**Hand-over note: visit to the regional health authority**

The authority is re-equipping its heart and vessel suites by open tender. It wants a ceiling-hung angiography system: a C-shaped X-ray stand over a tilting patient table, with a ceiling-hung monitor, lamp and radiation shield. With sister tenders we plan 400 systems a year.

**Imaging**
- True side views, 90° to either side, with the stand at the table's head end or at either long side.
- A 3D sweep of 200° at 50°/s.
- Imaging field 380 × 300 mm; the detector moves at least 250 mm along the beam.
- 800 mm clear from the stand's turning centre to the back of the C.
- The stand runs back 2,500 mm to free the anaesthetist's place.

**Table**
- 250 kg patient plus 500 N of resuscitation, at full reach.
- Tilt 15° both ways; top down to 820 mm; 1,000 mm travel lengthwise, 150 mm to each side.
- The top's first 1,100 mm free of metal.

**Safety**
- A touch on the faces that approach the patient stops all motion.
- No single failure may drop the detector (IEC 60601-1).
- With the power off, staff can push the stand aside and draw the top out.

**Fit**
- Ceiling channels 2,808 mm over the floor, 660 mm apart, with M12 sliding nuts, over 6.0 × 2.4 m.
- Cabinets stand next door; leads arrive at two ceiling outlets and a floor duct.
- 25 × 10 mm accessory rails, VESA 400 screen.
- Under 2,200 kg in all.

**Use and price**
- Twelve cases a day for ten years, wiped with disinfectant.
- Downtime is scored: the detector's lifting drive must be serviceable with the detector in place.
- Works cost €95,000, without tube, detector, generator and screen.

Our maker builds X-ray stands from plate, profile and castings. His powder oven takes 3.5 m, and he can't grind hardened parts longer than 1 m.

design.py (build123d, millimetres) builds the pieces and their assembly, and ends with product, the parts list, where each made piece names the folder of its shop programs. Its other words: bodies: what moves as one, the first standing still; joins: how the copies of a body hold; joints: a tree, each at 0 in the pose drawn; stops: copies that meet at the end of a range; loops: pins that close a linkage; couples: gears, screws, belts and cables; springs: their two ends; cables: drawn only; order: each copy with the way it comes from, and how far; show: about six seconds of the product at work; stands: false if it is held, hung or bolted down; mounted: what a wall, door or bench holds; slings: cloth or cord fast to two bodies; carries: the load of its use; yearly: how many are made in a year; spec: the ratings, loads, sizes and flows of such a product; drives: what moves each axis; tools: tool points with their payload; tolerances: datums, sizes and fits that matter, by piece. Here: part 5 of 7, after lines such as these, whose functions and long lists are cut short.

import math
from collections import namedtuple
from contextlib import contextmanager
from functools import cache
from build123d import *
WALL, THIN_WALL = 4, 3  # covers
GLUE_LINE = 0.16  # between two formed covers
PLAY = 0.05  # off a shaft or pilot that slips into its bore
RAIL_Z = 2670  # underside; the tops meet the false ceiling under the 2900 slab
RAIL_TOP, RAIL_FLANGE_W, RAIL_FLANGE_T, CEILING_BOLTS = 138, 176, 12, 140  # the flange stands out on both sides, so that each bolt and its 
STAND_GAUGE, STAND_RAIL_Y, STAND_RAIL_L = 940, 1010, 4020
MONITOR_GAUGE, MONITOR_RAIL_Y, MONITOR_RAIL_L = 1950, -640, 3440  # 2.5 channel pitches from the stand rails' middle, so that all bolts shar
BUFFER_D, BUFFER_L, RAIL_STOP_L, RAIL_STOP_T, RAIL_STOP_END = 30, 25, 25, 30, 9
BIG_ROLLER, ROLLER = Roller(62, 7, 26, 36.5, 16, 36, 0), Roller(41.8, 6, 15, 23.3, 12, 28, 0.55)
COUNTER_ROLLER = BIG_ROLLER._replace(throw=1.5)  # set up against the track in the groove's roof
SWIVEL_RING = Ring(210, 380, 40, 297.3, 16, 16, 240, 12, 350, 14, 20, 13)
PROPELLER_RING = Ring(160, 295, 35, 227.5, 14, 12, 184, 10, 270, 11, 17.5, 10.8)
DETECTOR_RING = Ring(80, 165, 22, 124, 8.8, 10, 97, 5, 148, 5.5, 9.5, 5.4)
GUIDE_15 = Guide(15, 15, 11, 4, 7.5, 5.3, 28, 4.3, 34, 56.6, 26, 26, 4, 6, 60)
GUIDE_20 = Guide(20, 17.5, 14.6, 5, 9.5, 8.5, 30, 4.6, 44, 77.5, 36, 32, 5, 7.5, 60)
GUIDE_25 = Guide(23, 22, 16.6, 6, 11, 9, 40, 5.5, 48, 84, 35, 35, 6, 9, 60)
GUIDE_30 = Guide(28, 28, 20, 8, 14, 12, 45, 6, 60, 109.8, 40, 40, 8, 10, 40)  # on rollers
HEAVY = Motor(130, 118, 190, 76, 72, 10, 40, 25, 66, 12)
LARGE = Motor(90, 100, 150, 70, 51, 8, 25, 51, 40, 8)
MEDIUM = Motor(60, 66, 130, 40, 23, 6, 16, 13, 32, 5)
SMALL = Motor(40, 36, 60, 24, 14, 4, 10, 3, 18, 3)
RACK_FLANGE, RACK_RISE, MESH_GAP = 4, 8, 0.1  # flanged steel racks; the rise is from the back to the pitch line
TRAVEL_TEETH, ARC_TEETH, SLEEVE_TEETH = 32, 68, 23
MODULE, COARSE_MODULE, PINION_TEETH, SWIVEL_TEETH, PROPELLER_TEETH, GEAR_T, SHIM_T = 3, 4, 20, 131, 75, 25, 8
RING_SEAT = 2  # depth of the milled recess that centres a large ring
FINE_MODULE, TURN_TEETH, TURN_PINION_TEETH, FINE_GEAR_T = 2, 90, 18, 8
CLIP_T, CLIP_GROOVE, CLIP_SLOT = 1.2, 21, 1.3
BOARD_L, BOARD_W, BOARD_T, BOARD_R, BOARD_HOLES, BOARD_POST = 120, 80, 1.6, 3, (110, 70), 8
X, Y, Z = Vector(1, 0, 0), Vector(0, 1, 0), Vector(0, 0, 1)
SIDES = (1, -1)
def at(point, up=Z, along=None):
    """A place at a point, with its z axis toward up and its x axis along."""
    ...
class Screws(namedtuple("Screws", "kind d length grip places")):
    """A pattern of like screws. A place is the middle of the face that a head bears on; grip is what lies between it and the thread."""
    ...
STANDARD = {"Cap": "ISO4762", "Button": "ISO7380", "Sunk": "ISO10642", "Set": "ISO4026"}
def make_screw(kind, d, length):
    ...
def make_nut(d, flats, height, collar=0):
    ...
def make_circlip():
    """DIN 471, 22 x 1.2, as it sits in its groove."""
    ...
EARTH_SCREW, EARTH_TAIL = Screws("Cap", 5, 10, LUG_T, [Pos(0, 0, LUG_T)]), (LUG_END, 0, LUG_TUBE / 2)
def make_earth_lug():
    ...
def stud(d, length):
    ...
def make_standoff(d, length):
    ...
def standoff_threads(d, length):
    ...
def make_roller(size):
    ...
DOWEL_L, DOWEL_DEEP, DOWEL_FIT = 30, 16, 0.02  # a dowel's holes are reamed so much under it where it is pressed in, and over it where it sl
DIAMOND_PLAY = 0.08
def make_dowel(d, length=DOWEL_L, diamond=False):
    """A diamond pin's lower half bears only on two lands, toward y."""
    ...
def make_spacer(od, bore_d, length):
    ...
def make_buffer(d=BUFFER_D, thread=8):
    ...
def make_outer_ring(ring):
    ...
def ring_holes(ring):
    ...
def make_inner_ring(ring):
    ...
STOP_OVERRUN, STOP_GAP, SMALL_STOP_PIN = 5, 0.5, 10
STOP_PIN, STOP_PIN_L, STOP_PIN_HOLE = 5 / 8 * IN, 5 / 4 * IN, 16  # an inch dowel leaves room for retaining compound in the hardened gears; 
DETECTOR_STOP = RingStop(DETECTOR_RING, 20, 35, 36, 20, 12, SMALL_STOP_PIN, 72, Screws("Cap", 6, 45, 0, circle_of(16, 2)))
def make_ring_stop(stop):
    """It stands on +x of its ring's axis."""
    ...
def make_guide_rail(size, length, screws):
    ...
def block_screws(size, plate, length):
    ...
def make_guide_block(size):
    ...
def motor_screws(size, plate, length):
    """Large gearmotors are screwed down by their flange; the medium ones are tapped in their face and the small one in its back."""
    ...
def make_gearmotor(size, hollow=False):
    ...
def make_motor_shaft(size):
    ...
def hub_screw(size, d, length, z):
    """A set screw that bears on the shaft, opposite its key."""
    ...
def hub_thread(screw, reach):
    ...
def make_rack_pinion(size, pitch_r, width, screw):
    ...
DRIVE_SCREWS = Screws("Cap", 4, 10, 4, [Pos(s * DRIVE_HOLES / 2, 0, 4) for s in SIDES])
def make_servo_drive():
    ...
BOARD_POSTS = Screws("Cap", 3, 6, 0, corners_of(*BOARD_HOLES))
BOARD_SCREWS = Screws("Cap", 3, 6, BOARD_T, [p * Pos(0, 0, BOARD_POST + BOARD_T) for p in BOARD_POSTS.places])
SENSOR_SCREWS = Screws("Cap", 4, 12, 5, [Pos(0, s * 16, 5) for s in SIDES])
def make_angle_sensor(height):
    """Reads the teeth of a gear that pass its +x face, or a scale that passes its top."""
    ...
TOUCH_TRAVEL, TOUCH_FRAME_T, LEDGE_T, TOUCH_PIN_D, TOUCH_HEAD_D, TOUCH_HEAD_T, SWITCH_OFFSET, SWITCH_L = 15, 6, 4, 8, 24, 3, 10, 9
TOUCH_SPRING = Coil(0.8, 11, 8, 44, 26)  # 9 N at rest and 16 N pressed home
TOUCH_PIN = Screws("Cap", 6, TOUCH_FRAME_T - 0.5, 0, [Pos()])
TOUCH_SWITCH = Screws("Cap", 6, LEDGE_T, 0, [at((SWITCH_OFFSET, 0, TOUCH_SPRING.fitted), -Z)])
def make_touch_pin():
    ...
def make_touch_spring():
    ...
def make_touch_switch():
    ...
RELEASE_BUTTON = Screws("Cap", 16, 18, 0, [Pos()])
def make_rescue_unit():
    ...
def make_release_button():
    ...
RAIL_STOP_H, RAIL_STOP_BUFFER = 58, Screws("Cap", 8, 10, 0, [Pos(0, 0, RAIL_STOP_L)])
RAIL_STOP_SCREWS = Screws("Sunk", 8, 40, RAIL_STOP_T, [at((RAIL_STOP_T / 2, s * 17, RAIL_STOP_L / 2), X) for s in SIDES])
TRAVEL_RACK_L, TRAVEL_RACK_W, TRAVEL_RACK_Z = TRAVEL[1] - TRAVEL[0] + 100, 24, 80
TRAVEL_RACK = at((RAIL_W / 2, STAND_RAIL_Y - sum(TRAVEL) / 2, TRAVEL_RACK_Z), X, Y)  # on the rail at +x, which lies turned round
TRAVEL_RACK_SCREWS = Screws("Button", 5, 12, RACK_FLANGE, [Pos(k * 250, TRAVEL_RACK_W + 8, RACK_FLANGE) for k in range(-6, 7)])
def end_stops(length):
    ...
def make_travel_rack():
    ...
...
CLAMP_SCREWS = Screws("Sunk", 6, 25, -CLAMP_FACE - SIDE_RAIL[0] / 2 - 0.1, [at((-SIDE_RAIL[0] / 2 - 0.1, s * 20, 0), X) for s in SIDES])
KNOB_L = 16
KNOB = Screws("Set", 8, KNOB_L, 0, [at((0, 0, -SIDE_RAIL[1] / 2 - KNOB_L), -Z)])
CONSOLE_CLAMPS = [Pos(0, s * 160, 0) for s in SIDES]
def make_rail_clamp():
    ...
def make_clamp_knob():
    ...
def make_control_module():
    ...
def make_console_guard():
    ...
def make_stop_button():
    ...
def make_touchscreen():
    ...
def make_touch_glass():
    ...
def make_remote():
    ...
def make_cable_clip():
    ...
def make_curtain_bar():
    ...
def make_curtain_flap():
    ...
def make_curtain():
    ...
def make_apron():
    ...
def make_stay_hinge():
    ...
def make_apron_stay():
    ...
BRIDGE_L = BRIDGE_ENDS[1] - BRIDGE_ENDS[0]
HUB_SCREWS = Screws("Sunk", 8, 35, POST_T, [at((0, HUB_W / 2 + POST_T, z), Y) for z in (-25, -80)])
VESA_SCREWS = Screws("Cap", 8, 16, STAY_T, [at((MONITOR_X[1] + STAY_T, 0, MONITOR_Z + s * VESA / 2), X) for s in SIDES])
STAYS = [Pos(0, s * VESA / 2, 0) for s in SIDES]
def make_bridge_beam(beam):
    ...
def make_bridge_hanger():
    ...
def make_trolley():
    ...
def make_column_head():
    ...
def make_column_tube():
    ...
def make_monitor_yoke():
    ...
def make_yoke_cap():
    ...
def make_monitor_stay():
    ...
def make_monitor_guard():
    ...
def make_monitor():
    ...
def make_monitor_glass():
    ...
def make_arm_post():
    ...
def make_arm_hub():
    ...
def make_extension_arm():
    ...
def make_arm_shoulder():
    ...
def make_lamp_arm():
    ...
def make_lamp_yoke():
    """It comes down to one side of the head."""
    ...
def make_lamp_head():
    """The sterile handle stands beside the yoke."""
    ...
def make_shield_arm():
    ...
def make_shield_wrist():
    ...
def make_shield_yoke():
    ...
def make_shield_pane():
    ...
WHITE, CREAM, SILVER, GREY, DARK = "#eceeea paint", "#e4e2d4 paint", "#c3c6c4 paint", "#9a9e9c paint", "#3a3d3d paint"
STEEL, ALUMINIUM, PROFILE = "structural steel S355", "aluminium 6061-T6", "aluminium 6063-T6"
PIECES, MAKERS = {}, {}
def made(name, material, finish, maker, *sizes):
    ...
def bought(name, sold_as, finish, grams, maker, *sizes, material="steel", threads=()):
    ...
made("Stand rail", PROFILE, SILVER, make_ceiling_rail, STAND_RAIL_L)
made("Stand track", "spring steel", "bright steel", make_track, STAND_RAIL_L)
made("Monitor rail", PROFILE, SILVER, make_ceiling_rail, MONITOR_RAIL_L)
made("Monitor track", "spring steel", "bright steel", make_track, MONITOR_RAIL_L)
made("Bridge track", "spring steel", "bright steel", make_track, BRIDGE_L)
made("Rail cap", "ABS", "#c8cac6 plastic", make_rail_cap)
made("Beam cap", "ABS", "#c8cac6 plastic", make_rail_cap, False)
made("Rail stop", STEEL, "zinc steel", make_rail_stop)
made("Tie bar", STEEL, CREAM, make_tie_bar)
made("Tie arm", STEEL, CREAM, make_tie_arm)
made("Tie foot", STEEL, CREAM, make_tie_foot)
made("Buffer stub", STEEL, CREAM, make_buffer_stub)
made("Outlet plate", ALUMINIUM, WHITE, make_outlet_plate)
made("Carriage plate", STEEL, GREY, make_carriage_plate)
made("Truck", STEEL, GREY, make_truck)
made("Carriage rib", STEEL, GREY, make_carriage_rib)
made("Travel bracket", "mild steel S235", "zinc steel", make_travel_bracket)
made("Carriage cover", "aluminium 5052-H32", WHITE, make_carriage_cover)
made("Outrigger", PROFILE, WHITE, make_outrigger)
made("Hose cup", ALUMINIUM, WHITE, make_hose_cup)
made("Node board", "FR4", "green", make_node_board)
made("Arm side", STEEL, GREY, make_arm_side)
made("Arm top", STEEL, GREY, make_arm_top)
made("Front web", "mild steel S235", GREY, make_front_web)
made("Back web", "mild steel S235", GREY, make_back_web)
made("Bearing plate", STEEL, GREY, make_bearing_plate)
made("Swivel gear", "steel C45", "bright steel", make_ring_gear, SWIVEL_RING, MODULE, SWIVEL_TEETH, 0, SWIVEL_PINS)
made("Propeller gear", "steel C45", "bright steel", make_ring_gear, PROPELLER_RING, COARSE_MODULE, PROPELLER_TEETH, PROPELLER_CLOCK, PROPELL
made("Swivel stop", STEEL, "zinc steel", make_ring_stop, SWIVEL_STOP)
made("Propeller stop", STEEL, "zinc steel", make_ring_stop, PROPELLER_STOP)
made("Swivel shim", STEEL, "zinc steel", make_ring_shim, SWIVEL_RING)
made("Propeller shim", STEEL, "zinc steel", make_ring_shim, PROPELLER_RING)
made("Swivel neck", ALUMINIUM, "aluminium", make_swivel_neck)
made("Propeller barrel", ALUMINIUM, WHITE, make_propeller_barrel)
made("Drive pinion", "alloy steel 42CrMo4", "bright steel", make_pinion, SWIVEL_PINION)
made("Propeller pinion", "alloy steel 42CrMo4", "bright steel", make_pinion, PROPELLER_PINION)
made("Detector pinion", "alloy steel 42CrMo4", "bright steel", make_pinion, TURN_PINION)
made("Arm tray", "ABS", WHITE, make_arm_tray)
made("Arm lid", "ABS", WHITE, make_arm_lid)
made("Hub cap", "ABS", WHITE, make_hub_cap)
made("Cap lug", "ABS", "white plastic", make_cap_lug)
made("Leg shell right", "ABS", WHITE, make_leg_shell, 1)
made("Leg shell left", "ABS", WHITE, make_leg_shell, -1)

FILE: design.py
made("Leg bumper", "rubber", "#8b908e plastic", make_leg_bumper)
made("Roll guide", "aluminium A356", WHITE, make_roll_guide)
made("Guide baffle", "aluminium 5052-H32", WHITE, make_guide_baffle)
made("Sleeve cheek", PROFILE, WHITE, make_sleeve_cheek, 1)
made("Sleeve cheek left", PROFILE, WHITE, make_sleeve_cheek, -1)
made("Sleeve nose", ALUMINIUM, WHITE, make_sleeve_nose)
made("Sleeve end", ALUMINIUM, WHITE, make_sleeve_end)
made("Lower sleeve back", PROFILE, WHITE, make_sleeve_back, 0)
made("Upper sleeve back", PROFILE, WHITE, make_sleeve_back, 1)
made("Rack wiper", "acetal (POM)", "white plastic", make_rack_wiper)
made("Sleeve trim", "stainless steel 304", "stainless steel", make_sleeve_trim)
made("Arc race", "stainless steel 420", "#7d8080 stainless steel", make_race, ARC_RACE, ARC_HALF)
made("Sleeve race", "stainless steel 420", "stainless steel", make_race, SLEEVE_RACE, SLEEVE_HALF)
made("Race stop", STEEL, "zinc steel", make_race_stop)
made("Roll shaft", "hardened shaft steel", "bright steel", make_roll_shaft)
made("Long spacer", "free-cutting steel 11SMnPb30", "blackened steel", make_pinion_spacer, SPACER_LENGTHS[0])
made("Short spacer", "free-cutting steel 11SMnPb30", "blackened steel", make_pinion_spacer, SPACER_LENGTHS[1])
made("Pod post", ALUMINIUM, WHITE, make_pod_post)
made("Pod plate", ALUMINIUM, WHITE, make_pod_plate)
made("Nip guard", PROFILE, WHITE, make_nip_guard)
made("Pod cover", "ABS", WHITE, make_pod_cover)
made("Arc", PROFILE, WHITE, make_arc)
made("Arc tip", "ABS", WHITE, make_arc_tip)
made("Arc liner", "aluminium 5052-H32", WHITE, make_arc_liner)
made("Elbow neck", ALUMINIUM, WHITE, make_elbow_neck)
made("Elbow plate", ALUMINIUM, WHITE, make_elbow_plate)
made("Arc elbow", "ABS", WHITE, make_arc_elbow)
made("Tube cradle", ALUMINIUM, "aluminium", make_tube_cradle)
made("Trim weight", STEEL, "zinc steel", make_trim_weight)
made("Tube seat", ALUMINIUM, "aluminium", make_tube_seat)
made("Tube cover", "ABS", WHITE, make_tube_cover)
made("Beam hood", "ABS", WHITE, make_beam_hood)
made("Beam window", "PC", "#6b7075 plastic", make_beam_window)
made("Hood frame", ALUMINIUM, "aluminium", make_hood_frame)
made("Hood ledge", ALUMINIUM, "aluminium", make_hood_ledge)
made("Touch spring", "spring steel", "bright steel", make_touch_spring)
made("Lift cheek", ALUMINIUM, "aluminium", make_lift_cheek)
made("Detector mast", PROFILE, WHITE, make_detector_mast)
made("Nut arm", ALUMINIUM, "aluminium", make_nut_arm)
made("Lift shell right", "ABS", WHITE, make_lift_shell, 1)
made("Lift shell left", "ABS", WHITE, make_lift_shell, -1)
made("Lift front", "ABS", WHITE, make_lift_front)
made("Front lug", "ABS", "white plastic", make_front_lug)
made("Turn plate", ALUMINIUM, GREY, make_turn_plate)
made("Turn cover", "ABS", WHITE, make_turn_cover)
made("Detector gear", ALUMINIUM, "aluminium", make_detector_gear)
made("Detector stop", ALUMINIUM, "aluminium", make_ring_stop, DETECTOR_STOP)
made("Detector spigot", ALUMINIUM, "aluminium", make_detector_spigot)
made("Detector frame", ALUMINIUM, "aluminium", make_detector_frame)
made("Detector lid", "ABS", WHITE, make_detector_lid)
made("Detector bezel", "ABS", GREY, make_detector_bezel)
made("Bezel frame", ALUMINIUM, "aluminium", make_bezel_frame)
made("Bezel ledge", ALUMINIUM, "aluminium", make_bezel_ledge)
made("Floor plate", STEEL, "black paint", make_floor_plate)
made("Table column", STEEL, "black paint", make_table_column)
made("Socket panel", STEEL, "black paint", make_socket_panel)
made("Plinth", "stainless steel 304", "stainless steel", make_plinth)
made("Spindle stop", STEEL, "zinc steel", make_spindle_stop)
made("Saddle plate", STEEL, GREY, make_saddle_plate)
made("Saddle cheek", STEEL, GREY, make_saddle_cheek)
made("Nut shelf", STEEL, GREY, make_nut_shelf)
made("Ram bridge", STEEL, GREY, make_ram_bridge)
made("Ram lug", STEEL, GREY, make_ram_lug)
made("Tilt pin", "hardened shaft steel", "bright steel", make_pin, TILT_PIN_L)
made("Ram pin", "hardened shaft steel", "bright steel", make_pin, RAM_PIN_L)
made("Pedestal deck", STEEL, DARK, make_pedestal_deck)
made("Pedestal shell right", "ABS", WHITE, make_pedestal_shell, 1)
made("Pedestal shell left", "ABS", WHITE, make_pedestal_shell, -1)
made("Tilt plate", STEEL, GREY, make_tilt_plate)
made("Tilt cheek", STEEL, GREY, make_tilt_cheek)
made("Head cover", "ABS", WHITE, make_head_cover)
made("Float base", STEEL, "zinc steel", make_float_base)
made("Buffer block", STEEL, "zinc steel", make_buffer_block)
made("Brake leaf", "stainless spring steel 301", "stainless steel", make_brake_leaf)
made("Cross plate", STEEL, WHITE, make_cross_plate)
made("Float stop", "stainless steel 304", "stainless steel", make_float_stop)
made("Float bracket", ALUMINIUM, "aluminium", make_float_bracket)
made("Top beam", PROFILE, GREY, make_top_beam)
made("Top end", ALUMINIUM, GREY, make_top_end)
made("Top saddle", ALUMINIUM, GREY, make_top_end, True)
made("Side rail", "stainless steel 304", "stainless steel", make_side_rail)
made("Rail post", "stainless steel 304", "stainless steel", make_rail_post)
made("Rail clamp", PROFILE, "anodised aluminium", make_rail_clamp)
made("Curtain bar", "stainless steel 304", "stainless steel", make_curtain_bar)
made("Apron stay", ALUMINIUM, WHITE, make_apron_stay)
made("Head beam", PROFILE, "anodised aluminium", make_bridge_beam, 0)
made("Foot beam", PROFILE, "anodised aluminium", make_bridge_beam, 1)
made("Bridge hanger", PROFILE, "anodised aluminium", make_bridge_hanger)
made("Trolley", PROFILE, WHITE, make_trolley)
made("Monitor yoke", STEEL, WHITE, make_monitor_yoke)
made("Yoke cap", STEEL, WHITE, make_yoke_cap)
made("Monitor stay", STEEL, WHITE, make_monitor_stay)
made("Monitor guard", "mild steel S235", WHITE, make_monitor_guard)
made("Arm post", ALUMINIUM, WHITE, make_arm_post)

bought("Big roller", "combined radial and axial track roller 62 mm, M16 stud, adjustable axial roller, 31 kN", "ground steel", 650, make_roller, BIG_ROLLER, threads=[stud(BIG_ROLLER.stud, BIG_ROLLER.stud_l)])
bought("Counter roller", "combined radial and axial track roller 62 mm, M16 stud 2 mm eccentric, adjustable axial roller, 31 kN", "ground steel", 650, make_roller, COUNTER_ROLLER,
       threads=[stud(BIG_ROLLER.stud, BIG_ROLLER.stud_l)])
bought("Roller", "combined radial and axial track roller 42 mm, eccentric M12 stud, adjustable axial roller, 15 kN", "ground steel", 190, make_roller, ROLLER, threads=[stud(ROLLER.stud, ROLLER.stud_l)])
for name, standard, sizes in (("Lock nut", "ISO7040 M16", (16, 24, 14.8, 4.8)), ("Socket nut", "ISO4035 M16", (16, 24, 8)), ("Roller nut", "ISO4035 M12", (12, 18, 6))):
    PIECES[name], MAKERS[name] = {"bought": standard, "finish": "zinc steel"}, (make_nut, sizes)
for name, d in (("Guide dowel", GUIDE_DOWEL), ("Sleeve dowel", SLEEVE_DOWEL)):
    PIECES[name], MAKERS[name] = {"bought": f"ISO2338 {d}x{DOWEL_L}", "finish": "ground steel"}, (make_dowel, (d,))
bought("Diamond pin", f"hardened and ground dowel pin {GUIDE_DOWEL} m6 x {DOWEL_L} with a diamond head of {GUIDE_DOWEL - DIAMOND_PLAY}", "ground steel", 22, make_dowel, GUIDE_DOWEL, DOWEL_L, True, material="bearing steel")
bought("Stop pin", "hardened and ground dowel pin ASME B18.8.2, 5/8 x 1 1/4 inch", "ground steel", 49, make_dowel, STOP_PIN, STOP_PIN_L, material="bearing steel")
bought("Small stop pin", f"hardened dowel pin DIN 6325, {SMALL_STOP_PIN} m6 x {DOWEL_L}", "ground steel", 18, make_dowel, SMALL_STOP_PIN, material="bearing steel")
bought("Seat shim", "peelable laminated shim 20 x 9 x 1", "stainless steel", 2, make_spacer, 20, 9, SEAT_SHIM, material="stainless steel")
bought("Drive shim", "peelable laminated shim 20 x 6.4 x 1", "stainless steel", 2, make_spacer, 20, 6.4, SEAT_SHIM, material="stainless steel")
bought("Seat washer", "hardened heavy washer DIN 6340, 23 x 8.4 x 4", "blackened steel", 11, make_spacer, 23, 8.4, SEAT_WASHER)
bought("Circlip", "shaft circlip DIN 471 22 x 1.2, groove 21 x 1.3", "blackened spring steel", 1.5, make_circlip, material="spring steel")
bought("Earth lug", "bare ring terminal 6 mm2, M5", "tin", 3, make_earth_lug, material="copper")
bought("Buffer", "rubber buffer 30 x 25, M8 stud", "black rubber", 30, make_buffer, material="rubber", threads=[stud(8, 10)])

bought("Float buffer", f"polyurethane buffer {FLOAT_BUFFER_D} x {BUFFER_L}, 90 Shore A, M{FLOAT_BUFFERS.d} stud", "black rubber", 15, make_buffer, FLOAT_BUFFER_D, FLOAT_BUFFERS.d, material="rubber",
       threads=[stud(FLOAT_BUFFERS.d, FLOAT_BUFFERS.length)])
for label, ring, kn, grams in (("Swivel", SWIVEL_RING, 281, (11895, 9405)), ("Propeller", PROPELLER_RING, 173, (6400, 5000)), ("Detector", DETECTOR_RING, 51, (1450, 1150))):
    sold = f"bolted crossed roller bearing {ring.bore} x {ring.od} x {ring.width}, sealed, static {kn} kN"
    bought(f"{label} outer ring", sold, "ground steel", grams[0], make_outer_ring, ring, material="bearing steel")
    bought(f"{label} inner ring", sold, "ground steel", grams[1], make_inner_ring, ring, material="bearing steel", threads=ring_holes(ring).threads(ring.width))
for label, size, length, screws, sold, grams in (
        ("Mast", GUIDE_15, MAST_RAIL_L, MAST_RAIL_SCREWS, "profile rail 15 with two carriages, 11.4 kN", (600, 180)),
        ("Lift", GUIDE_30, LIFT_RAIL_L, LIFT_RAIL_SCREWS, f"profile rail 30 with two roller carriages, {LIFT_RAIL_L} long, static 82 kN", (2330, 900)),
        ("Cross", GUIDE_20, CROSS_RAIL_L, CROSS_RAIL_SCREWS, "profile rail 20 with two carriages, 17.8 kN", (1190, 330)),
        ("Long", GUIDE_25, LONG_RAIL_L, LONG_RAIL_SCREWS, f"profile rail 25 with two carriages, {LONG_RAIL_L} long, 26.5 kN", (6100, 510))):
    bought(f"{label} guide rail", sold, "ground steel", grams[0], make_guide_rail, size, length, screws, material="bearing steel")
    bought(f"{label} guide block", sold, "ground steel", grams[1], make_guide_block, size, material="bearing steel", threads=block_screws(size, 0, 0).threads(size.deep))
for label, size, rating, grams in (("Travel", MEDIUM, "400 W, 70:1, 45 Nm", 4200), ("Swivel", LARGE, "400 W, 200:1, 150 Nm", 9500), ("Propeller", HEAVY, "2000 W, 85:1, 490 Nm, 20 kN radial", 24000),
                                   ("Roll", LARGE, "1000 W, 60:1, 180 Nm", 11000), ("Detector", SMALL, "50 W, 100:1, 6 Nm", 700), ("Float", MEDIUM, "400 W, 35:1, 40 Nm", 4000)):
    sold = f"right-angle bevel and planetary servo gearmotor 48 V {rating}, with 24 V spring brake and multiturn encoder"
    bought(f"{label} gearmotor", sold, "black paint", grams, make_gearmotor, size, material="aluminium", threads=[] if size in (HEAVY, LARGE) else motor_screws(size, 0, 2 * size.screw).threads())
    if label == "Roll":
        bought("Roll output", sold, "bright steel", 450, make_hollow_output, threads=hub_thread(HOLLOW_SCREW, 0.8 * LARGE.shaft))
    else:
        bought(f"{label} output", sold, "bright steel", round(grams / 12), make_motor_shaft, size)
TRAVEL_SCREW = hub_screw(MEDIUM, 6, 12, TRAVEL_RACK_W + 3.5)
sold = f"flanged steel rack module {MODULE}, {TRAVEL_RACK_W} wide and {TRAVEL_RACK_L} long, with hardened {TRAVEL_TEETH}-tooth pinion, toothed as wide as the rack"
bought("Travel rack", sold, "blackened steel", 6000, make_travel_rack)
bought("Travel pinion", sold, "blackened steel", 1750, make_rack_pinion, MEDIUM, TRAVEL_R, MEDIUM.seat, TRAVEL_SCREW, threads=hub_thread(TRAVEL_SCREW, TRAVEL_R - MESH_GAP))
sold = f"hardened rack module {RACK_MODULE}, {RACK_W} x {RACK_W} x {RACK_L}, with {FLOAT_TEETH}-tooth pinion"
bought("Float rack", sold, "blackened steel", 2650, make_float_rack)
bought("Float pinion", sold, "blackened steel", 150, make_rack_pinion, MEDIUM, FLOAT_R, MEDIUM.seat, FLOAT_SCREW, threads=hub_thread(FLOAT_SCREW, FLOAT_R - MESH_GAP))
sold = f"curved steel rack module {MODULE}, {ARC_RACK_W} wide, pitch radius {ARC_RACK:g}, with hardened {ARC_TEETH}-tooth pinion, 8 kN"
bought("Arc rack", sold, "blackened steel", 9100, make_arc_rack)
bought("Arc pinion", sold, "blackened steel", 4200, make_arc_pinion, threads=hub_thread(ARC_PINION_SCREW, 22))
bought("Rack bed", "steel-filled epoxy resin for bedding", "dark grey plastic", 400, make_rack_bed, material="epoxy resin")
sold = f"curved steel rack module {FINE_MODULE}, {SLEEVE_RACK_W} wide, pitch radius {SLEEVE_RACK:g}, with hardened {SLEEVE_TEETH}-tooth pinion, 3 kN"
bought("Sleeve rack", sold, "blackened steel", 2450, make_sleeve_rack)
bought("Sleeve pinion", sold, "blackened steel", 280, make_rack_pinion, LARGE._replace(shaft=LARGE.shaft + PLAY), SLEEVE_PINION_R, SLEEVE_PINION_W, SLEEVE_PINION_SCREW,
       threads=hub_thread(SLEEVE_PINION_SCREW, SLEEVE_PINION_R - MESH_GAP))
for label, outer in (("outer", True), ("inner", False)):
    bought(f"Shaft bearing {label}", "BEARING 6005", "ground steel", 40, make_ball_ring, outer, material="bearing steel")
for label, length in zip(("Long", "Short"), KEY_LENGTHS):
    bought(f"{label} key", f"parallel key DIN 6885 A 8 x 7 x {length}", "bright steel", round(0.42 * length), make_parallel_key, length)
LIFT_NUT, JACK_NUT = Pos(0, SPINDLE_Y, NUT_Z), Pos(0, JACK_Y, SHELF_Z)
sold = "ball screw drive 16 x 5 with safety nut, 24 V 1 Nm spring brake on the screw, 2:1 steel spur gears and 48 V 150 W servo motor with its own brake and encoder"
bought("Lift drive", sold, "black paint", 3200, make_lift_drive, material="aluminium", threads=both_sides(LIFT_BASE_SCREWS).threads())
bought("Lift spindle", sold, "bright steel", 560, make_spindle, 16, 369)
bought("Lift nut", sold, "grey steel", 220, make_ball_nut, 16, NUT_SEAT, 48, 10, 32, 10, LIFT_NUT_SCREWS.seen_from(LIFT_NUT))
sold = "ball screw jack 32 x 10 with safety nut, limit switches, 16:1 gearbox and 48 V 750 W servo motor, brake and encoder"
bought("Table jack", sold, "black paint", 9500, make_screw_jack, material="cast iron")
bought("Jack spindle", sold, "bright steel", 2500, make_spindle, 32, JACK_SPINDLE_L, SPINDLE_STOP_SCREW.by(SPINDLE_STOP), threads=SPINDLE_STOP_SCREW.by(SPINDLE_STOP).threads())
bought("Jack nut", sold, "grey steel", 950, make_ball_nut, 32, 50, 82, 12, 0, JACK_NUT_L, JACK_NUT_SCREWS.seen_from(JACK_NUT), True, threads=JACK_NUT_SCREWS.seen_from(JACK_NUT).threads(12))
sold = "electric linear actuator 48 V 400 W, 20 kN, static 60 kN, 14 mm/s, stroke 230, with safety nut, end stops, brake and encoder"
bought("Tilt ram", sold, "aluminium", 9000, make_ram_case, material="aluminium")
bought("Tilt rod", sold, "chrome", 2400, make_ram_rod)
sold = "permanent-magnet holding brake 24 V 12 W, 400 N, air gap to 0.4, with its armature strip"
bought("Cross brake", sold, "black paint", 850, make_cross_brake, threads=BRAKE_SCREWS.threads())
bought("Brake strip", sold, "zinc steel", 730, make_brake_strip)
sold = "absolute magnetic linear encoder 24 V, SSI, with self-adhesive scale"
bought("Cross sensor", sold, "black plastic", 30, make_angle_sensor, CROSS_Z - BASE_TOP - SCALE_SIZE[2] - READ_GAP, material="plastic")
bought("Cross scale", sold, "stainless steel", 25, make_cross_scale, material="stainless steel")
bought("Rescue unit", "brake release unit with 24 V 0.6 Ah NiMH battery, charger, tilt switch and two changeover outputs of 1 A", "dark grey plastic", 380, make_rescue_unit, material="plastic")
bought("Release button", "push button M16, 24 V, momentary, two contacts, with guard collar, IP65", "#9a9e9c plastic", 20, make_release_button, material="brass", threads=[stud(RELEASE_BUTTON.d, RELEASE_BUTTON.length)])
for label, side in zip(("right", "left"), SIDES):
    bought(f"Switch edge {label}", f"rubber safety switch edge 24 V, 20 N, 25 mm overtravel, bent to shape, {label} hand", "#eceeea rubber", 550, make_switch_edge, side, material="rubber")
bought("Tabletop", "radiolucent tabletop 3190 x 500, carbon fibre over foam with M8 steel inserts, 1.4 mm Al equivalent, 250 kg", WHITE, 19000, make_tabletop, material="carbon fibre",
       threads=TOP_SCREWS.by(*BEAMS).threads())
for name, size, finish, grams, maker in (("Curtain flap", "150 x 710", "#c9cdcc", 760, make_curtain_flap), ("Curtain", "680 x 710", "#c9cdcc", 3400, make_curtain), ("Apron", "475 x 510", "#7c8180", 1700, make_apron)):
    bought(name, f"sewn lead rubber panel {size}, 0.5 mm lead equivalent, in a wipe-clean cover", f"{finish} plastic", grams, maker, material="rubber")
bought("Stay hinge", "locking hinge for a top shield, 24 x 147", "anodised aluminium", 130, make_stay_hinge, material="aluminium")
bought("Bellows", "folded bellows of PU-coated fabric, oval 830 x 375, five folds, with end flanges", "#8d9492 plastic", 1200, make_bellows, material="fabric")
bought("Tilt bush", "flanged composite bush 22 x 25 x 12", "bronze", 15, make_flanged_bush, material="bronze")
bought("Pin shim", "pack of shim rings DIN 988 22 x 32, 0.1 to 4 mm as measured", "bright steel", 7, make_spacer, 32, PIN_D + 0.1, PIN_SHIM)
bought("Servo drive", "servo drive 48 V, 25 A, 50 A peak, CANopen, two-channel safe torque off", "black anodised aluminium", 330, make_servo_drive, material="aluminium")
bought("Large servo drive", "servo drive 48 V, 50 A, 100 A peak, CANopen, two-channel safe torque off", "black anodised aluminium", 380, make_servo_drive, material="aluminium")
for label, ring in (("Swivel", SWIVEL_RING), ("Propeller", PROPELLER_RING)):
    bought(f"{label} sensor", "magnetic gear-tooth angle sensor 24 V, absolute, SSI", "black plastic", 60, make_angle_sensor, ring.width - RING_SEAT + SHIM_T + GEAR_T - 10, material="plastic")
for label, d, length in (("Board post", 3, BOARD_POST), ("Tray post", 5, CORE_UNDER - ARM_UNDER - WALL), ("Pod cover post", 5, POD_H - THIN_WALL),
                         ("Elbow post", 5, ELBOW_H - ELBOW_FLOOR - THIN_WALL), ("Turn cover post", 4, TURN_TOP - TURN_FACE - THIN_WALL), ("Hood post", 6, HOOD_LEDGE - LEDGE_T - SEAT_TOP),
                         ("Bezel post", 4, FRAME_TOP - FRAME_T - BEZEL_LEDGE - LEDGE_T), ("Housing post", 5, ARC_X - THIN_WALL - ARC_FLANK)):
    bought(label, f"hexagon standoff M{d} x {length:.0f}, male and female", "zinc steel", round(d * d * length / 60), make_standoff, d, length, threads=standoff_threads(d, length))
bought("X-ray tube", "X-ray tube assembly 125 kV 100 kW, 0.4 and 0.7 mm foci, liquid-metal bearing, anode motor, thermal switch, oil cooled, lead lined", "grey paint", 58000, make_xray_tube, material="aluminium", threads=TUBE_SCREWS.threads())
sold = f"hollow rotary servo actuator 24 V 10 W, 4 Nm, bore {TURNTABLE_BORE}, with worm gear, crossed-roller bearing, encoder and a socket that passes supply and CAN on"
bought("Turntable", sold, "grey steel", 3200, make_turntable)
bought("Turntable output", sold, "bright steel", 1800, make_turntable_output, threads=COLLIMATOR_SCREWS.threads())
bought("Collimator", "motorised collimator 24 V with copper filters and dose-area chamber", "grey steel", 14150, make_collimator)
bought("Touch pin", "shoulder screw 8 x 30, M6, flat head 24", "stainless steel", 24, make_touch_pin, material="stainless steel", threads=[stud(TOUCH_PIN.d, TOUCH_PIN.length)])
bought("Touch switch", "seating switch M6, 24 V 20 mA, shut while pressed, opens after 0.5 mm, 1 N", "stainless steel", 4, make_touch_switch, material="stainless steel", threads=[stud(TOUCH_SWITCH.d, LEDGE_T)])
bought("Detector panel", "flat X-ray detector 380 x 300, caesium iodide on silicon, 24 V 60 W", "dark grey paint", 21000, make_detector_panel, material="aluminium", threads=PANEL_SCREWS.threads())
bought("Scatter grid", "anti-scatter grid 409 x 329, lead strips in fibre", "#d5dde0 plastic", 1000, make_scatter_grid, material="plastic")
sold = "slide latch 56 x 23 with detent, 7 mm throw"
bought("Latch case", sold, "black plastic", 6, make_latch_case, material="plastic")
bought("Grid latch", sold, "black plastic", 2, make_grid_latch, material="plastic")
bought("Junction box", "ABS junction box 180 x 150 x 140 with knock-outs and an M8 insert", "#eceeea plastic", 420, make_junction_box, material="plastic",
       threads=Screws("Cap", 8, 0, 0, [at(HOSE_RING.position, -Z)]).threads(14))
bought("Leg elbow", "flanged conduit elbow, 90 degrees, with locking clip for 64 mm corrugated hose", "#eceeea plastic", 350, make_leg_elbow, material="plastic")
for name, hose, grams in (("Hose gland", HOSE_D, 70), ("Small hose gland", MONITOR_HOSE, 115)):
    bought(name, f"split strain relief gland for {hose} mm corrugated hose, {GLAND_D} x {GLAND_L}, ribbed, with M5 inserts, 600 N", "#eceeea plastic", grams, make_hose_gland, hose, material="plastic",
           threads=GLAND_SCREWS.threads(7))
bought("Cup grommet", f"nylon cable bush, grommet {GROMMET_D} x {CUP_WAY} x {GROMMET_L}", "black plastic", 3, make_spacer, GROMMET_D - 4 * PLAY, CUP_WAY, GROMMET_L, material="plastic")
bought("Hose socket", "conduit socket with locking clip for 64 mm corrugated hose, solvent-weld", "#eceeea plastic", 70, make_hose_socket, material="plastic")
for name, drop, grams in (("Hose ring", RING_DROP, 90), ("Guide ring", GUIDE_RING_DROP, 110)):
    bought(name, f"hose holder 68 with M8 swivel stud, {drop} to the middle", "white plastic", grams, make_hose_ring, drop, material="plastic", threads=[{**stud(8, 12), "to": [0, 0, 12]}])
bought("Panel socket", "circular panel socket M16, keyed, 12 poles, with its plug", "nickel", 95, make_panel_socket, material="brass", threads=[stud(SOCKETS.d, SOCKETS.length)])
bought("Crush sleeve", "spacer sleeve 16 x 10.5 x 74", "zinc steel", 66, make_spacer, 16, 10.5, OUTRIGGER_SLEEVE_L)
bought("Cable bush", "nylon cable bush, grommet 30 x 26 x 17", "black plastic", 4, make_spacer, CABLE_WAY[1] - 4 * PLAY, 26, TRUCK_T + HOOD_T, material="plastic")
bought("Clamp knob", "star knob 25, M8 x 16", "black plastic", 18, make_clamp_knob, threads=[stud(KNOB.d, KNOB_L)])
sold = "table-side control module 24 V with joysticks and two-channel emergency stop"
bought("Control module", sold, "#eceeea plastic", 3200, make_control_module, material="plastic", threads=CLAMP_SCREWS.by(*CONSOLE_CLAMPS).threads())
bought("Console guard", sold, "stainless steel", 400, make_console_guard, material="stainless steel")
bought("Stop button", sold, "red plastic", 20, make_stop_button, material="plastic")
sold = "touchscreen module 24 V 20 W on its foot, with remote control"
bought("Touchscreen", sold, "#77797a plastic", 3000, make_touchscreen, material="plastic", threads=CLAMP_SCREWS.threads())
bought("Touch glass", sold, "black plastic", 240, make_touch_glass, material="plastic")
bought("Remote", sold, "white plastic", 180, make_remote, material="plastic")
bought("Cable clip", "cable clip for 25 x 10 rail", "white plastic", 4, make_cable_clip, material="plastic")
sold = "monitor column with friction swivel and stops, 150 kg"
bought("Column head", sold, WHITE, 4500, make_column_head, material="aluminium")
bought("Column tube", sold, WHITE, 5000, make_column_tube, material="aluminium")
sold = "58 inch medical monitor, 3840 x 2160, 300 W, VESA 400"
bought("Monitor", sold, "#1c1d1e plastic", 42000, make_monitor, material="plastic", threads=VESA_SCREWS.by(*STAYS).threads())
bought("Monitor glass", sold, "#060707 plastic", 5000, make_monitor_glass, material="plastic")
for label, sold, parts in (
        ("Lamp", "LED examination lamp 24 V 30 W on spring arm with friction swivels", (("arm", CREAM, 2900, make_lamp_arm), ("yoke", CREAM, 600, make_lamp_yoke), ("head", WHITE, 2000, make_lamp_head))),
        ("Shield", "lead acrylic radiation shield on spring arm with friction swivels",
         (("arm", CREAM, 2900, make_shield_arm), ("wrist", CREAM, 400, make_shield_wrist), ("yoke", "stainless steel", 900, make_shield_yoke), ("pane", "clear", 3200, make_shield_pane)))):
    bought(f"{label} hub", sold, WHITE, 2200, make_arm_hub, material="aluminium", threads=HUB_SCREWS.threads())
    bought(f"{label} extension", sold, CREAM, 2500, make_extension_arm, material="aluminium")
    bought(f"{label} shoulder", sold, CREAM, 600, make_arm_shoulder, material="aluminium")
    for part, finish, grams, maker in parts:
        bought(f"{label} {part}", sold, finish, grams, maker, material="acrylic" if part == "pane" else "aluminium")

# ---------------------------------------------------------------- assembly, in the order of work
# Studs, set screws and the screws of bearings, guides and drives go in with medium-strength threadlocker.
PLACES, BODIES, JOINS, SPRINGS, STEPS = {}, {"room": []}, [], [], [[]]
home = Pos()  # the origin of the link that is being built
PINION_PHASE, TURN_PHASE = 180 / PINION_TEETH, 90 + 180 / TURN_PINION_TEETH  # a gap faces the gear's tooth


def copy_of(piece, place, body):
    PLACES.setdefault(piece, []).append(home * place)
    name = f"{piece}-{len(PLACES[piece])}"
    BODIES.setdefault(body, []).append(name)
    return name


def step(names, way, travel, **more):
    STEPS[-1].append({"put": names, **({"from": tidy(Vector(way).normalized()), "travel": travel} if way is not None else {}), **more})


def put(piece, body, way=None, travel=0, place=Pos(), join=None, to=(), **more):
    """One copy comes from a way, and may be joined to others."""
    name = copy_of(piece, place, body)
    step([name], way, travel, **more)
    JOINS.extend([name, other, join] for other in ([to] if isinstance(to, str) else to))
    return name


def put_unit(way, travel, *parts):
    """The parts (piece, body, place) of a bought unit go in together."""
    names = [copy_of(piece, place, body) for piece, body, place in parts]
    step(names, way, travel)
    return names

def screw_in(screws, body, piece=None, travel=None, beside=None, **more):
    """Screws, or pieces with a stud, each along its own axis; beside gives the move that brings a screw there from the side."""
    if not piece:
        piece = f"{screws.kind} screw M{screws.d}x{screws.length}"
        PIECES[piece] = {"bought": f"{STANDARD[screws.kind]} M{screws.d}x{screws.length}", "finish": "stainless steel" if screws.kind in ("Button", "Sunk") else "zinc steel"}
        MAKERS[piece] = (make_screw, screws[:3])
    ways = {}
    for place in screws.places:
        ways.setdefault((tidy(up_of(place)), beside and tidy(beside(place.position))), []).append(copy_of(piece, place, body))
    travel = travel or screws.length + 2
    for (way, side), names in ways.items():
        if side:
            step(names, None, 0, path=[tidy(Vector(way) * travel), side])
        else:
            step(names, way, travel, **more)


def with_nuts(studs, body, piece, nut):
    screw_in(studs, body, piece)
    screw_in(studs._replace(places=[p * at((0, 0, -studs.grip), -Z) for p in studs.places]), body, nut, studs.length - studs.grip + 2)


def earth(body, place):
    put("Earth lug", body, up_of(place), 15, place)
    screw_in(EARTH_SCREW.by(place), body)


def tidy(vector):
    return tuple(round(v, 6) + 0 for v in vector)


def outward(point):
    return X * math.copysign(400, point.X)


@contextmanager
def aside(name, way, travel):
    """What is built on the bench first, and then goes in as one."""
    STEPS.append([])
    yield
    steps = STEPS.pop()
    STEPS[-1].append({"group": name, "steps": steps})
    step([f"@{name}"], way, travel)


def up_of(place):
    return (home * place).z_axis.direction


def gearmotor(label, body, place, phase, way=None, travel=0):
    put_unit(way, travel, (f"{label} gearmotor", body, place), (f"{label} output", f"{label.lower()} rotor", place * Rot(0, 0, phase)))


def pinion(piece, size, rotor, place, phase):
    """Keyed on its gearmotor's shaft, and locked."""
    seat = place * Rot(0, 0, phase) * Pos(0, 0, size.motor.shoulder)
    put(piece, rotor, up_of(place), size.motor.seat + 5, seat)
    screw_in(size.screw.by(seat), rotor, travel=50)


def servo_drives(body, *places, piece="Servo drive"):
    for place in places:
        put(piece, body, up_of(place), 30, place)
        screw_in(DRIVE_SCREWS.by(place), body)


def node_board(body, place):
    screw_in(BOARD_POSTS.by(place), body, "Board post")
    put("Node board", body, up_of(place), 30, place * Pos(0, 0, BOARD_POST))
    screw_in(BOARD_SCREWS.by(place), body)


def ring_unit(label, way, place, fixed, turning):
    put_unit(way, 90, (f"{label} outer ring", fixed, place), (f"{label} inner ring", turning, place))


def gear_with_pins(piece, body, way, place, pin_piece, pins, join, seat=Pos()):
    """Its stop pins go in on the bench, each from the side on which it stands out."""
    with aside(f"{piece.lower()} and pins", way, 50):
        gear = put(piece, body, place=place)
        for here in (place * p * seat for p in pins):
            put(pin_piece, body, up_of(here), DOWEL_L, here, join, gear)


def guide_unit(label, way, rail, rail_body, blocks, block_body, screws, shift):
    """The blocks stay on their rail, and are pushed along it by a shift for the screws under them."""
    _, *names = put_unit(way, 40, (f"{label} guide rail", rail_body, rail), *[(f"{label} guide block", block_body, p) for p in blocks])
    places = screws.by(rail).places
    covered = [p for p in places if min((p.position - q.position).length for q in blocks) < 9 * screws.d]
    screw_in(screws._replace(places=[p for p in places if p not in covered]), rail_body, travel=2 * screws.length)
    screw_in(screws._replace(places=covered), rail_body, aside={name: tidy(rail.x_axis.direction * shift) for name in names})


def pin(piece, length, body, place, travel, seats, shims, shim_way):
    for side in SIDES:
        put("Pin shim", body, shim_way, 50, place * at((0, 0, side * shims), side * Z))
    name = put(piece, body, X, travel, place, "press", seats)
    for clip in clip_places(length):
        put("Circlip", body, up_of(place * clip), PIN_END + 2, place * clip * Pos(0, 0, (CLIP_SLOT - CLIP_T) / 2), "snap", name)


def fit_stops(body, rail, places):
    for place in places:
        with aside(f"rail stop {len(PLACES.get('Rail stop', [])) + 1}", (home * rail).x_axis.direction, 40):
            put("Rail stop", body, place=rail * place)
            screw_in(RAIL_STOP_BUFFER.by(rail * place), body, "Buffer")
        screw_in(RAIL_STOP_SCREWS.by(rail * place), body)


def grip_hose(piece, body, cup):
    put(piece, body, -Z, GLAND_L + 5, cup * GLAND)
    screw_in(GLAND_SCREWS.by(cup * GLAND), body)


def spring_frame(frame, moving, ledge, fixed, ledges, pins):
    """A collision frame on its ledges."""
    back = up_of(pins[0])
    name = put(frame, moving)
    for place in pins:
        ends = [list((home * place * Pos(0, 0, z)).position) for z in (0, TOUCH_SPRING.fitted)]
        SPRINGS.append({"copy": put("Touch spring", fixed, back, 10, place), "from": [moving, ends[0]], "to": [fixed, ends[1]]})
    for k, place in enumerate(ledges):
        with aside(f"{ledge.lower()} {k + 1}", back, 20):
            put(ledge, fixed, place=place)
            screw_in(TOUCH_SWITCH.by(*pins[:len(pins) // len(ledges)]).by(place), fixed, "Touch switch")
    screw_in(TOUCH_PIN.by(*pins), moving, "Touch pin", TOUCH_SPRING.fitted + 15)
    return name


def build_rails():
    for label, gauge, y in (("Stand", STAND_GAUGE, STAND_RAIL_Y), ("Monitor", MONITOR_GAUGE, MONITOR_RAIL_Y)):
        for side, turn in zip(SIDES, (Pos(), HALF_TURN)):
            place = Pos(-side * gauge / 2, y, RAIL_Z) * turn
            rail = put(f"{label} rail", "room", -Z, RAIL_TOP + 10, place)
            for track in TRACKS:
                put(f"{label} track", "room", side * X, 40, place * track, "glue", rail)
    put("Travel rack", "room", -X, 20, place := PLACES["Stand rail"][1] * TRAVEL_RACK)
    screw_in(TRAVEL_RACK_SCREWS.by(place), "room")
    for k, place in enumerate(OUTLETS):
        with aside(f"ceiling outlet {k + 1}", -Z, 90):
            put("Outlet plate", "room", place=place)
            put("Hose cup", "room", -Z, 20, place)
            screw_in(OUTLET_SCREWS.by(place), "room")
        grip_hose(("Hose gland", "Small hose gland")[k], "room", place)


def cap_rail(piece, body, length):
    for k, place in enumerate(PLACES[piece]):
        for side in SIDES:
            put("Beam cap" if body == "bridge" else "Rail cap", body, side * place.y_axis.direction, 20, place * Pos(0, side * length / 2 + THIN_WALL * (side > 0), 0), "glue", f"{piece}-{k + 1}")


def close_rails():
    b = "room"
    with aside("rail tie", -Y, 200):
        bar = put("Tie bar", b, place=TIE * Pos(0, TIE_CORNER.Y, 0))
        for side, turn in zip(SIDES, (TIE, TIE * FLIP)):
            arm = put("Tie arm", b, side * X, 40, turn * TIE_ARM, "weld", bar)
            put("Tie foot", b, side * X, 40, turn, "weld", arm)
        put("Buffer stub", b, -Z, 30, TIE, "weld", arm)
        screw_in(STUB_BUFFERS.by(TIE), b, "Buffer")
    screw_in(TIE_SCREWS.by(TIE, TIE * FLIP), b, beside=lambda point: -300 * Z)
    for rail in PLACES["Stand rail"]:
        fit_stops(b, rail, [p for p in end_stops(STAND_RAIL_L) if (rail * p).position.Y > 0])
    for rail in PLACES["Monitor rail"]:
        fit_stops(b, rail, end_stops(MONITOR_RAIL_L))
    for piece, body, length in (("Stand rail", b, STAND_RAIL_L), ("Monitor rail", b, MONITOR_RAIL_L), ("Head beam", "bridge", BRIDGE_L), ("Foot beam", "bridge", BRIDGE_L)):
        cap_rail(piece, body, length)


def build_carriage():
    b = "carriage"
    with aside("carriage frame", -Y, 1600):
        plate = put("Carriage plate", b)
        trucks = [put("Truck", b, Z, 100, turn * Pos(CARRIAGE_X, 0, 0), "weld", plate) for turn in (Pos(), HALF_TURN)]
        for turn in (Pos(), HALF_TURN):
            put("Carriage rib", b, Z, 100, turn, "weld", [plate, *trucks])
        for studs, piece in ((TRUCK_STUDS, "Big roller"), (COUNTER_STUDS, "Counter roller")):
            with_nuts(studs.by(Pos(CARRIAGE_X, 0, 0), HALF_TURN * Pos(CARRIAGE_X, 0, 0)), b, piece, "Lock nut")
        with aside("travel drive", Z, 130):
            put_unit(None, 0, ("Travel gearmotor", b, TRAVEL_MOTOR), ("Travel output", "travel rotor", TRAVEL_MOTOR))
            put("Travel bracket", b, Z, 130)
            screw_in(TRAVEL_MOTOR_SCREWS, b)
        screw_in(TRAVEL_FEET, b)
        put("Travel pinion", "travel rotor", Z, 40, TRAVEL_MOTOR * Pos(0, 0, MEDIUM.shoulder))
        screw_in(TRAVEL_SCREW.by(TRAVEL_MOTOR * Pos(0, 0, MEDIUM.shoulder)), "travel rotor", travel=45)
        ring_unit("Swivel", -Z, SWIVEL_PLACE, b, "arm")
        screw_in(SWIVEL_BOLTS, b)
        put("Swivel stop", b, -Z, 50, SWIVEL_STOP_PLACE)
        screw_in(SWIVEL_STOP_SCREWS, b)
        with aside("swivel drive", Z, 110):
            gearmotor("Swivel", b, SWIVEL_MOTOR, PINION_PHASE)
            pinion("Drive pinion", SWIVEL_PINION, "swivel rotor", SWIVEL_MOTOR, PINION_PHASE)
        screw_in(SWIVEL_MOTOR_SCREWS, b)
        put("Swivel sensor", b, -Z, 80, SWIVEL_SENSOR)
        screw_in(SENSOR_SCREWS.by(SWIVEL_SENSOR), b)
        servo_drives(b, *CARRIAGE_DRIVES)
        servo_drives(b, CARRIAGE_RESCUE, piece="Rescue unit")
        node_board(b, CARRIAGE_BOARD)
        earth(b, CARRIAGE_EARTH)


def close_carriage():
    b = "carriage"
    for turn, way in ((Pos(), Y), (HALF_TURN, -Y)):
        put("Carriage cover", b, way, 500, turn)
        screw_in(HOOD_SCREWS.by(turn), b)
    with aside("outrigger arm", -Y, 100):
        put("Outrigger", b)
        for place in CUP_PLACES:
            put("Cup grommet", b, -Z, 20, place, "glue", "Outrigger-1")
            put("Hose cup", b, -Z, 30, place)
        screw_in(CUP_SCREWS.by(*CUP_PLACES), b, travel=OUTRIGGER_H + 20)
        for place in OUTRIGGER_SCREWS.places[::-1]:
            put("Crush sleeve", b, -X, 150, place * Pos(0, 0, OUTRIGGER_T - OUTRIGGER_W))
    screw_in(OUTRIGGER_SCREWS, b)
    for place in CUP_PLACES:
        grip_hose("Hose gland", b, place)
    put("Cable bush", b, -Y, 30, at((sum(BOX_X) / 2, -CARRIAGE_Y - HOOD_T, CABLE_WAY[0]), Y), "glue", "Carriage rib-2")
    put("Junction box", b, -Y, 100)
    screw_in(BOX_SCREWS, b, travel=BOX_DEPTH + 20)
    put("Hose ring", b, -Z, 15, HOSE_RING)

def build_arm():
    b, across = "arm", Pos(CORE_T - 2 * CORE_X, 0, 0)
    with aside("arm core", -Z, 150):
        side = put("Arm side", b)
        inner = [put(piece, b, -X, 50, Pos(), "weld", side) for piece in ("Arm top", "Front web", "Back web", "Bearing plate")]
        put("Arm side", b, -X, 50, across, "weld", inner)
        put("Swivel neck", b, Z, 50, Pos(0, 0, CORE_TOP))
        put("Arm lid", b, Z, 110)
        screw_in(LID_SCREWS, b)
        gear = Pos(0, 0, SWIVEL_GEAR_Z) * Rot(0, 0, 90)
        gear_with_pins("Swivel gear", b, Z, gear, "Stop pin", SWIVEL_PINS, "glue")
        put("Swivel shim", b, Z, 30, gear * Pos(0, 0, GEAR_T))
    screw_in(NECK_BOLTS, b)
    ring_unit("Propeller", -Y, PROPELLER_PLACE, b, "guide")
    screw_in(PROPELLER_BOLTS, b)
    put("Propeller stop", b, -Y, 60, PROPELLER_STOP_PLACE)
    screw_in(PROPELLER_STOP_SCREWS, b)
    gearmotor("Propeller", b, PROPELLER_MOTOR, PINION_PHASE, Y, 110)
    screw_in(PROPELLER_MOTOR_SCREWS, b)
    pinion("Propeller pinion", PROPELLER_PINION, "propeller rotor", PROPELLER_MOTOR, PINION_PHASE)
    put("Propeller sensor", b, -Y, 80, PROPELLER_SENSOR)
    screw_in(SENSOR_SCREWS.by(PROPELLER_SENSOR), b)
    servo_drives(b, LEG_DRIVES[0], piece="Large servo drive")
    servo_drives(b, LEG_DRIVES[1])
    earth(b, LEG_EARTH)
    with aside("barrel and gear", -Y, 100):
        barrel = put("Propeller barrel", "guide", place=BARREL)
        for piece, place in zip(("Guide dowel", "Diamond pin"), GUIDE_DOWELS):
            put(piece, "guide", -Y, DOWEL_L, BARREL * place * Pos(0, 0, -DOWEL_L / 2), "press", barrel)
        gear = at((0, GUIDE_BACK + BARREL_L, 0), Y, Z)
        gear_with_pins("Propeller gear", "guide", Y, gear, "Stop pin", PROPELLER_PINS, "glue")
        put("Propeller shim", "guide", Y, 30, gear * Pos(0, 0, GEAR_T) * Rot(0, 0, PROPELLER_CLOCK))
    screw_in(BARREL_BOLTS.by(BARREL), "guide", travel=170)


def close_arm():
    b = "arm"
    screw_in(TRAY_POSTS, b, "Tray post")
    with aside("arm tray and cap", -Z, 205):
        tray, under = put("Arm tray", b), Pos(0, 0, -GLUE_LINE)
        for place in CAP_LUGS:
            put("Cap lug", b, -Z, 20, under * place, "glue", tray)
        put("Hub cap", b, -Z, 30, under)
        screw_in(CAP_SCREW.by(*[under * place for place in CAP_LUGS]), b)
    screw_in(TRAY_SCREWS.on_crown(), b)
    for side, piece in zip(SIDES, ("Leg shell right", "Leg shell left")):
        shell = put(piece, b, side * X, 200)
        screw_in((LEG_SCREWS if side > 0 else far_side(LEG_SCREWS)).on_crown(), b)
        put("Leg bumper", b, side * X, 20, Pos(LEG_X if side > 0 else -LEG_X - THIN_WALL, 0, 0), "glue", shell)
    screw_in(both_sides(LEG_BUTTON).on_crown(), b, "Release button")
    put("Leg elbow", b, -X, 40, LEG_ELBOW)
    screw_in(LEG_ELBOW_SCREWS.by(LEG_ELBOW), b)


def build_guide():
    b, rotor = "guide", "roll rotor"
    put("Roll guide", b, -Y, 100)
    screw_in(GUIDE_BOLTS.by(BARREL), b)
    put("Guide ring", b, -X, 15, GUIDE_RING)
    for side in SIDES:
        with_nuts(GUIDE_STUDS[side], b, "Roller", "Roller nut")
    put("Guide baffle", b, -Y, 260)
    screw_in(BAFFLE_SCREWS, b)
    put("Arc pinion", rotor, -SHAFT.x_axis.direction, 260, SHAFT)
    with aside("roll shaft and key", X, 380):
        put("Roll shaft", rotor, place=SHAFT)
        put("Long key", rotor, SHAFT.x_axis.direction, 10, SHAFT * Pos(0, 0, SHAFT_KEYS[0]), "press", "Roll shaft-1")
    for piece, end, side in zip(("Long spacer", "Short spacer"), ARC_HUB, (-1, 1)):
        put(piece, rotor, side * X, 200, SHAFT * at((0, 0, end), side * Z))
    for side in SIDES:
        seat = SHAFT * at((0, 0, side * (GUIDE_X - ROLL_BEARING[2])), side * Z)
        outer, inner = put_unit(side * X, 150, ("Shaft bearing outer", b, seat), ("Shaft bearing inner", rotor, seat))
        JOINS.extend(([outer, "Roll guide-1", "press"], [inner, "Roll shaft-1", "press"]))
    screw_in(ARC_PINION_SCREW.by(SHAFT), rotor, travel=25)


def build_tube():
    b, across = "arc", Pos(CRADLE_T - 2 * ARC_FLANK, 0, 0)
    with aside("tube on its seat", Z, 250):
        put("Tube seat", b)
        earth(b, TUBE_EARTH)
        put("X-ray tube", b, -Z, 30)
        screw_in(TUBE_SCREWS, b)
        for side, place in zip(SIDES, (Pos(), across)):
            put("Tube cradle", b, side * X, 50, place)
        for place in both_sides(SEAT_SCREWS).places:
            put("Seat shim", b, X * math.copysign(1, place.position.X), 40, place * Pos(0, 0, -SEAT_SCREWS.grip))
            put("Seat washer", b, Z, 10, place * Pos(0, 0, -SEAT_WASHER))
        screw_in(both_sides(SEAT_SCREWS), b)
    screw_in(both_sides(TUBE_BOLTS), b)
    put_unit(Z, 50, ("Turntable", b, Pos()), ("Turntable output", "collimator", Pos()))
    screw_in(TURNTABLE_SCREWS, b)
    put("Collimator", "collimator", Z, 30)
    screw_in(COLLIMATOR_SCREWS, "collimator", travel=COLLIMATOR_H)
    put("Tube cover", b, Z, 420)
    screw_in(TUBE_COVER_SCREWS, b, travel=COLLIMATOR_H + 20)
    screw_in(HOOD_POSTS, b, "Hood post")
    with aside("sprung hood frame", Z, 60):
        frame = spring_frame("Hood frame", "hood", "Hood ledge", b, [Pos()], HOOD_PINS)
        put("Beam window", "hood", Z, 10, Pos(), "glue", frame)
    screw_in(HOOD_LEDGE_SCREWS, b)
    put("Beam hood", "hood", Z, 200)
    screw_in(BEAM_HOOD_SCREWS, "hood")


def build_lift():
    b, across = "mast", Pos(CRADLE_T - 2 * ARC_FLANK, 0, 0)
    with aside("detector lift", -Z, 200):
        put("Detector mast", b)
        for side, rail, blocks in zip(SIDES, MAST_RAILS, (MAST_BLOCKS[:2], MAST_BLOCKS[2:])):
            guide_unit("Mast", side * X, rail, b, blocks, "arc", MAST_RAIL_SCREWS, 3 * GUIDE_15.pitch)
        put("Nut arm", b, Y, 30)
        screw_in(NUT_ARM_SCREWS, b)
        put_unit(-Z, 120, ("Lift drive", "arc", Pos()), ("Lift spindle", "lift rotor", Pos(0, SPINDLE_Y, LIFT_BASE[1])), ("Lift nut", b, LIFT_NUT))
        screw_in(LIFT_NUT_SCREWS, b)
        put("Lift cheek", "arc", X, 30)
        with aside("lift cheek and board", -X, 40):
            put("Lift cheek", "arc", place=across)
            node_board("arc", LIFT_BOARD)
        screw_in(MAST_BLOCK_SCREWS.by(*MAST_BLOCKS), "arc")
        for place in both_sides(LIFT_BASE_SCREWS).places:
            put("Drive shim", "arc", -Z, 40, place * Pos(0, 0, -LIFT_BASE_SCREWS.grip))
        screw_in(both_sides(LIFT_BASE_SCREWS), "arc")
        servo_drives("arc", *LIFT_DRIVES)
        put("Trim weight", "arc", -X, 30)
        screw_in(WEIGHT_SCREWS, "arc")
    screw_in(both_sides(LIFT_BOLTS), "arc")
    screw_in(both_sides(HOUSING_POSTS), "arc", "Housing post")
    with aside("lift front and lugs", -Y, 100):
        front = put("Lift front", "arc")
        for x in (0, -2 * ARC_FLANK - FRONT_LUG_T):
            put("Front lug", "arc", Y, 60, Pos(x, 0, 0), "glue", front)
    screw_in(both_sides(FRONT_LUG_SCREWS), "arc")
    with aside("turn plate and drive", -Z, 100):
        put("Turn plate", b)
        ring_unit("Detector", Z, TURN_PLACE, b, "detector")
        screw_in(TURN_BOLTS, b)
        put("Detector stop", b, Z, 40, TURN_STOP_PLACE)
        screw_in(TURN_STOP_SCREWS, b)
        with aside("turn drive", Z, 40):
            gearmotor("Detector", b, TURN_MOTOR, TURN_PHASE)
            pinion("Detector pinion", TURN_PINION, "detector rotor", TURN_MOTOR, TURN_PHASE)
        screw_in(TURN_MOTOR_SCREWS, b)
    screw_in(MAST_FOOT_SCREWS, b)


def build_detector():
    b = "detector"
    with aside("detector head", -Z, 60):
        put("Detector frame", b)
        put("Detector spigot", b, Z, 30, Pos(0, 0, FRAME_TOP))
        screw_in(SPIGOT_SCREWS, b)
        put("Detector panel", b, -Z, 30)
        screw_in(PANEL_SCREWS, b)
        with aside("sprung bezel frame", -Z, 100):
            spring_frame("Bezel frame", "bezel", "Bezel ledge", b, BEZEL_SIDES, BEZEL_PINS)
            screw_in(BEZEL_POSTS.by(*BEZEL_SIDES), b, "Bezel post")
        screw_in(BEZEL_POST_SCREWS, b)
        put("Detector lid", b, Z, 120)
        screw_in(DETECTOR_LID_SCREWS.on_crown(), b)
        put("Detector bezel", "bezel", -Z, 50)
        screw_in(BEZEL_SCREWS.on_crown(), "bezel")
        put("Scatter grid", "bezel", -Z, 20)
        for k, place in enumerate(LATCH_PLACES):
            put_unit(-Z, 10, ("Latch case", "bezel", place), ("Grid latch", f"latch {k + 1}", place))
        screw_in(LATCH_SCREWS.by(*LATCH_PLACES), "bezel")
    gear_with_pins("Detector gear", b, Z, TURN_GEAR, "Small stop pin", TURN_PINS, "press", at((0, 0, TURN_GEAR_H), -Z))
    screw_in(TURN_GEAR_SCREWS.by(TURN_GEAR), b)
    screw_in(TURN_POSTS, "mast", "Turn cover post")
    put("Turn cover", "mast", -Y, 320)
    screw_in(TURN_COVER_SCREWS, "mast")
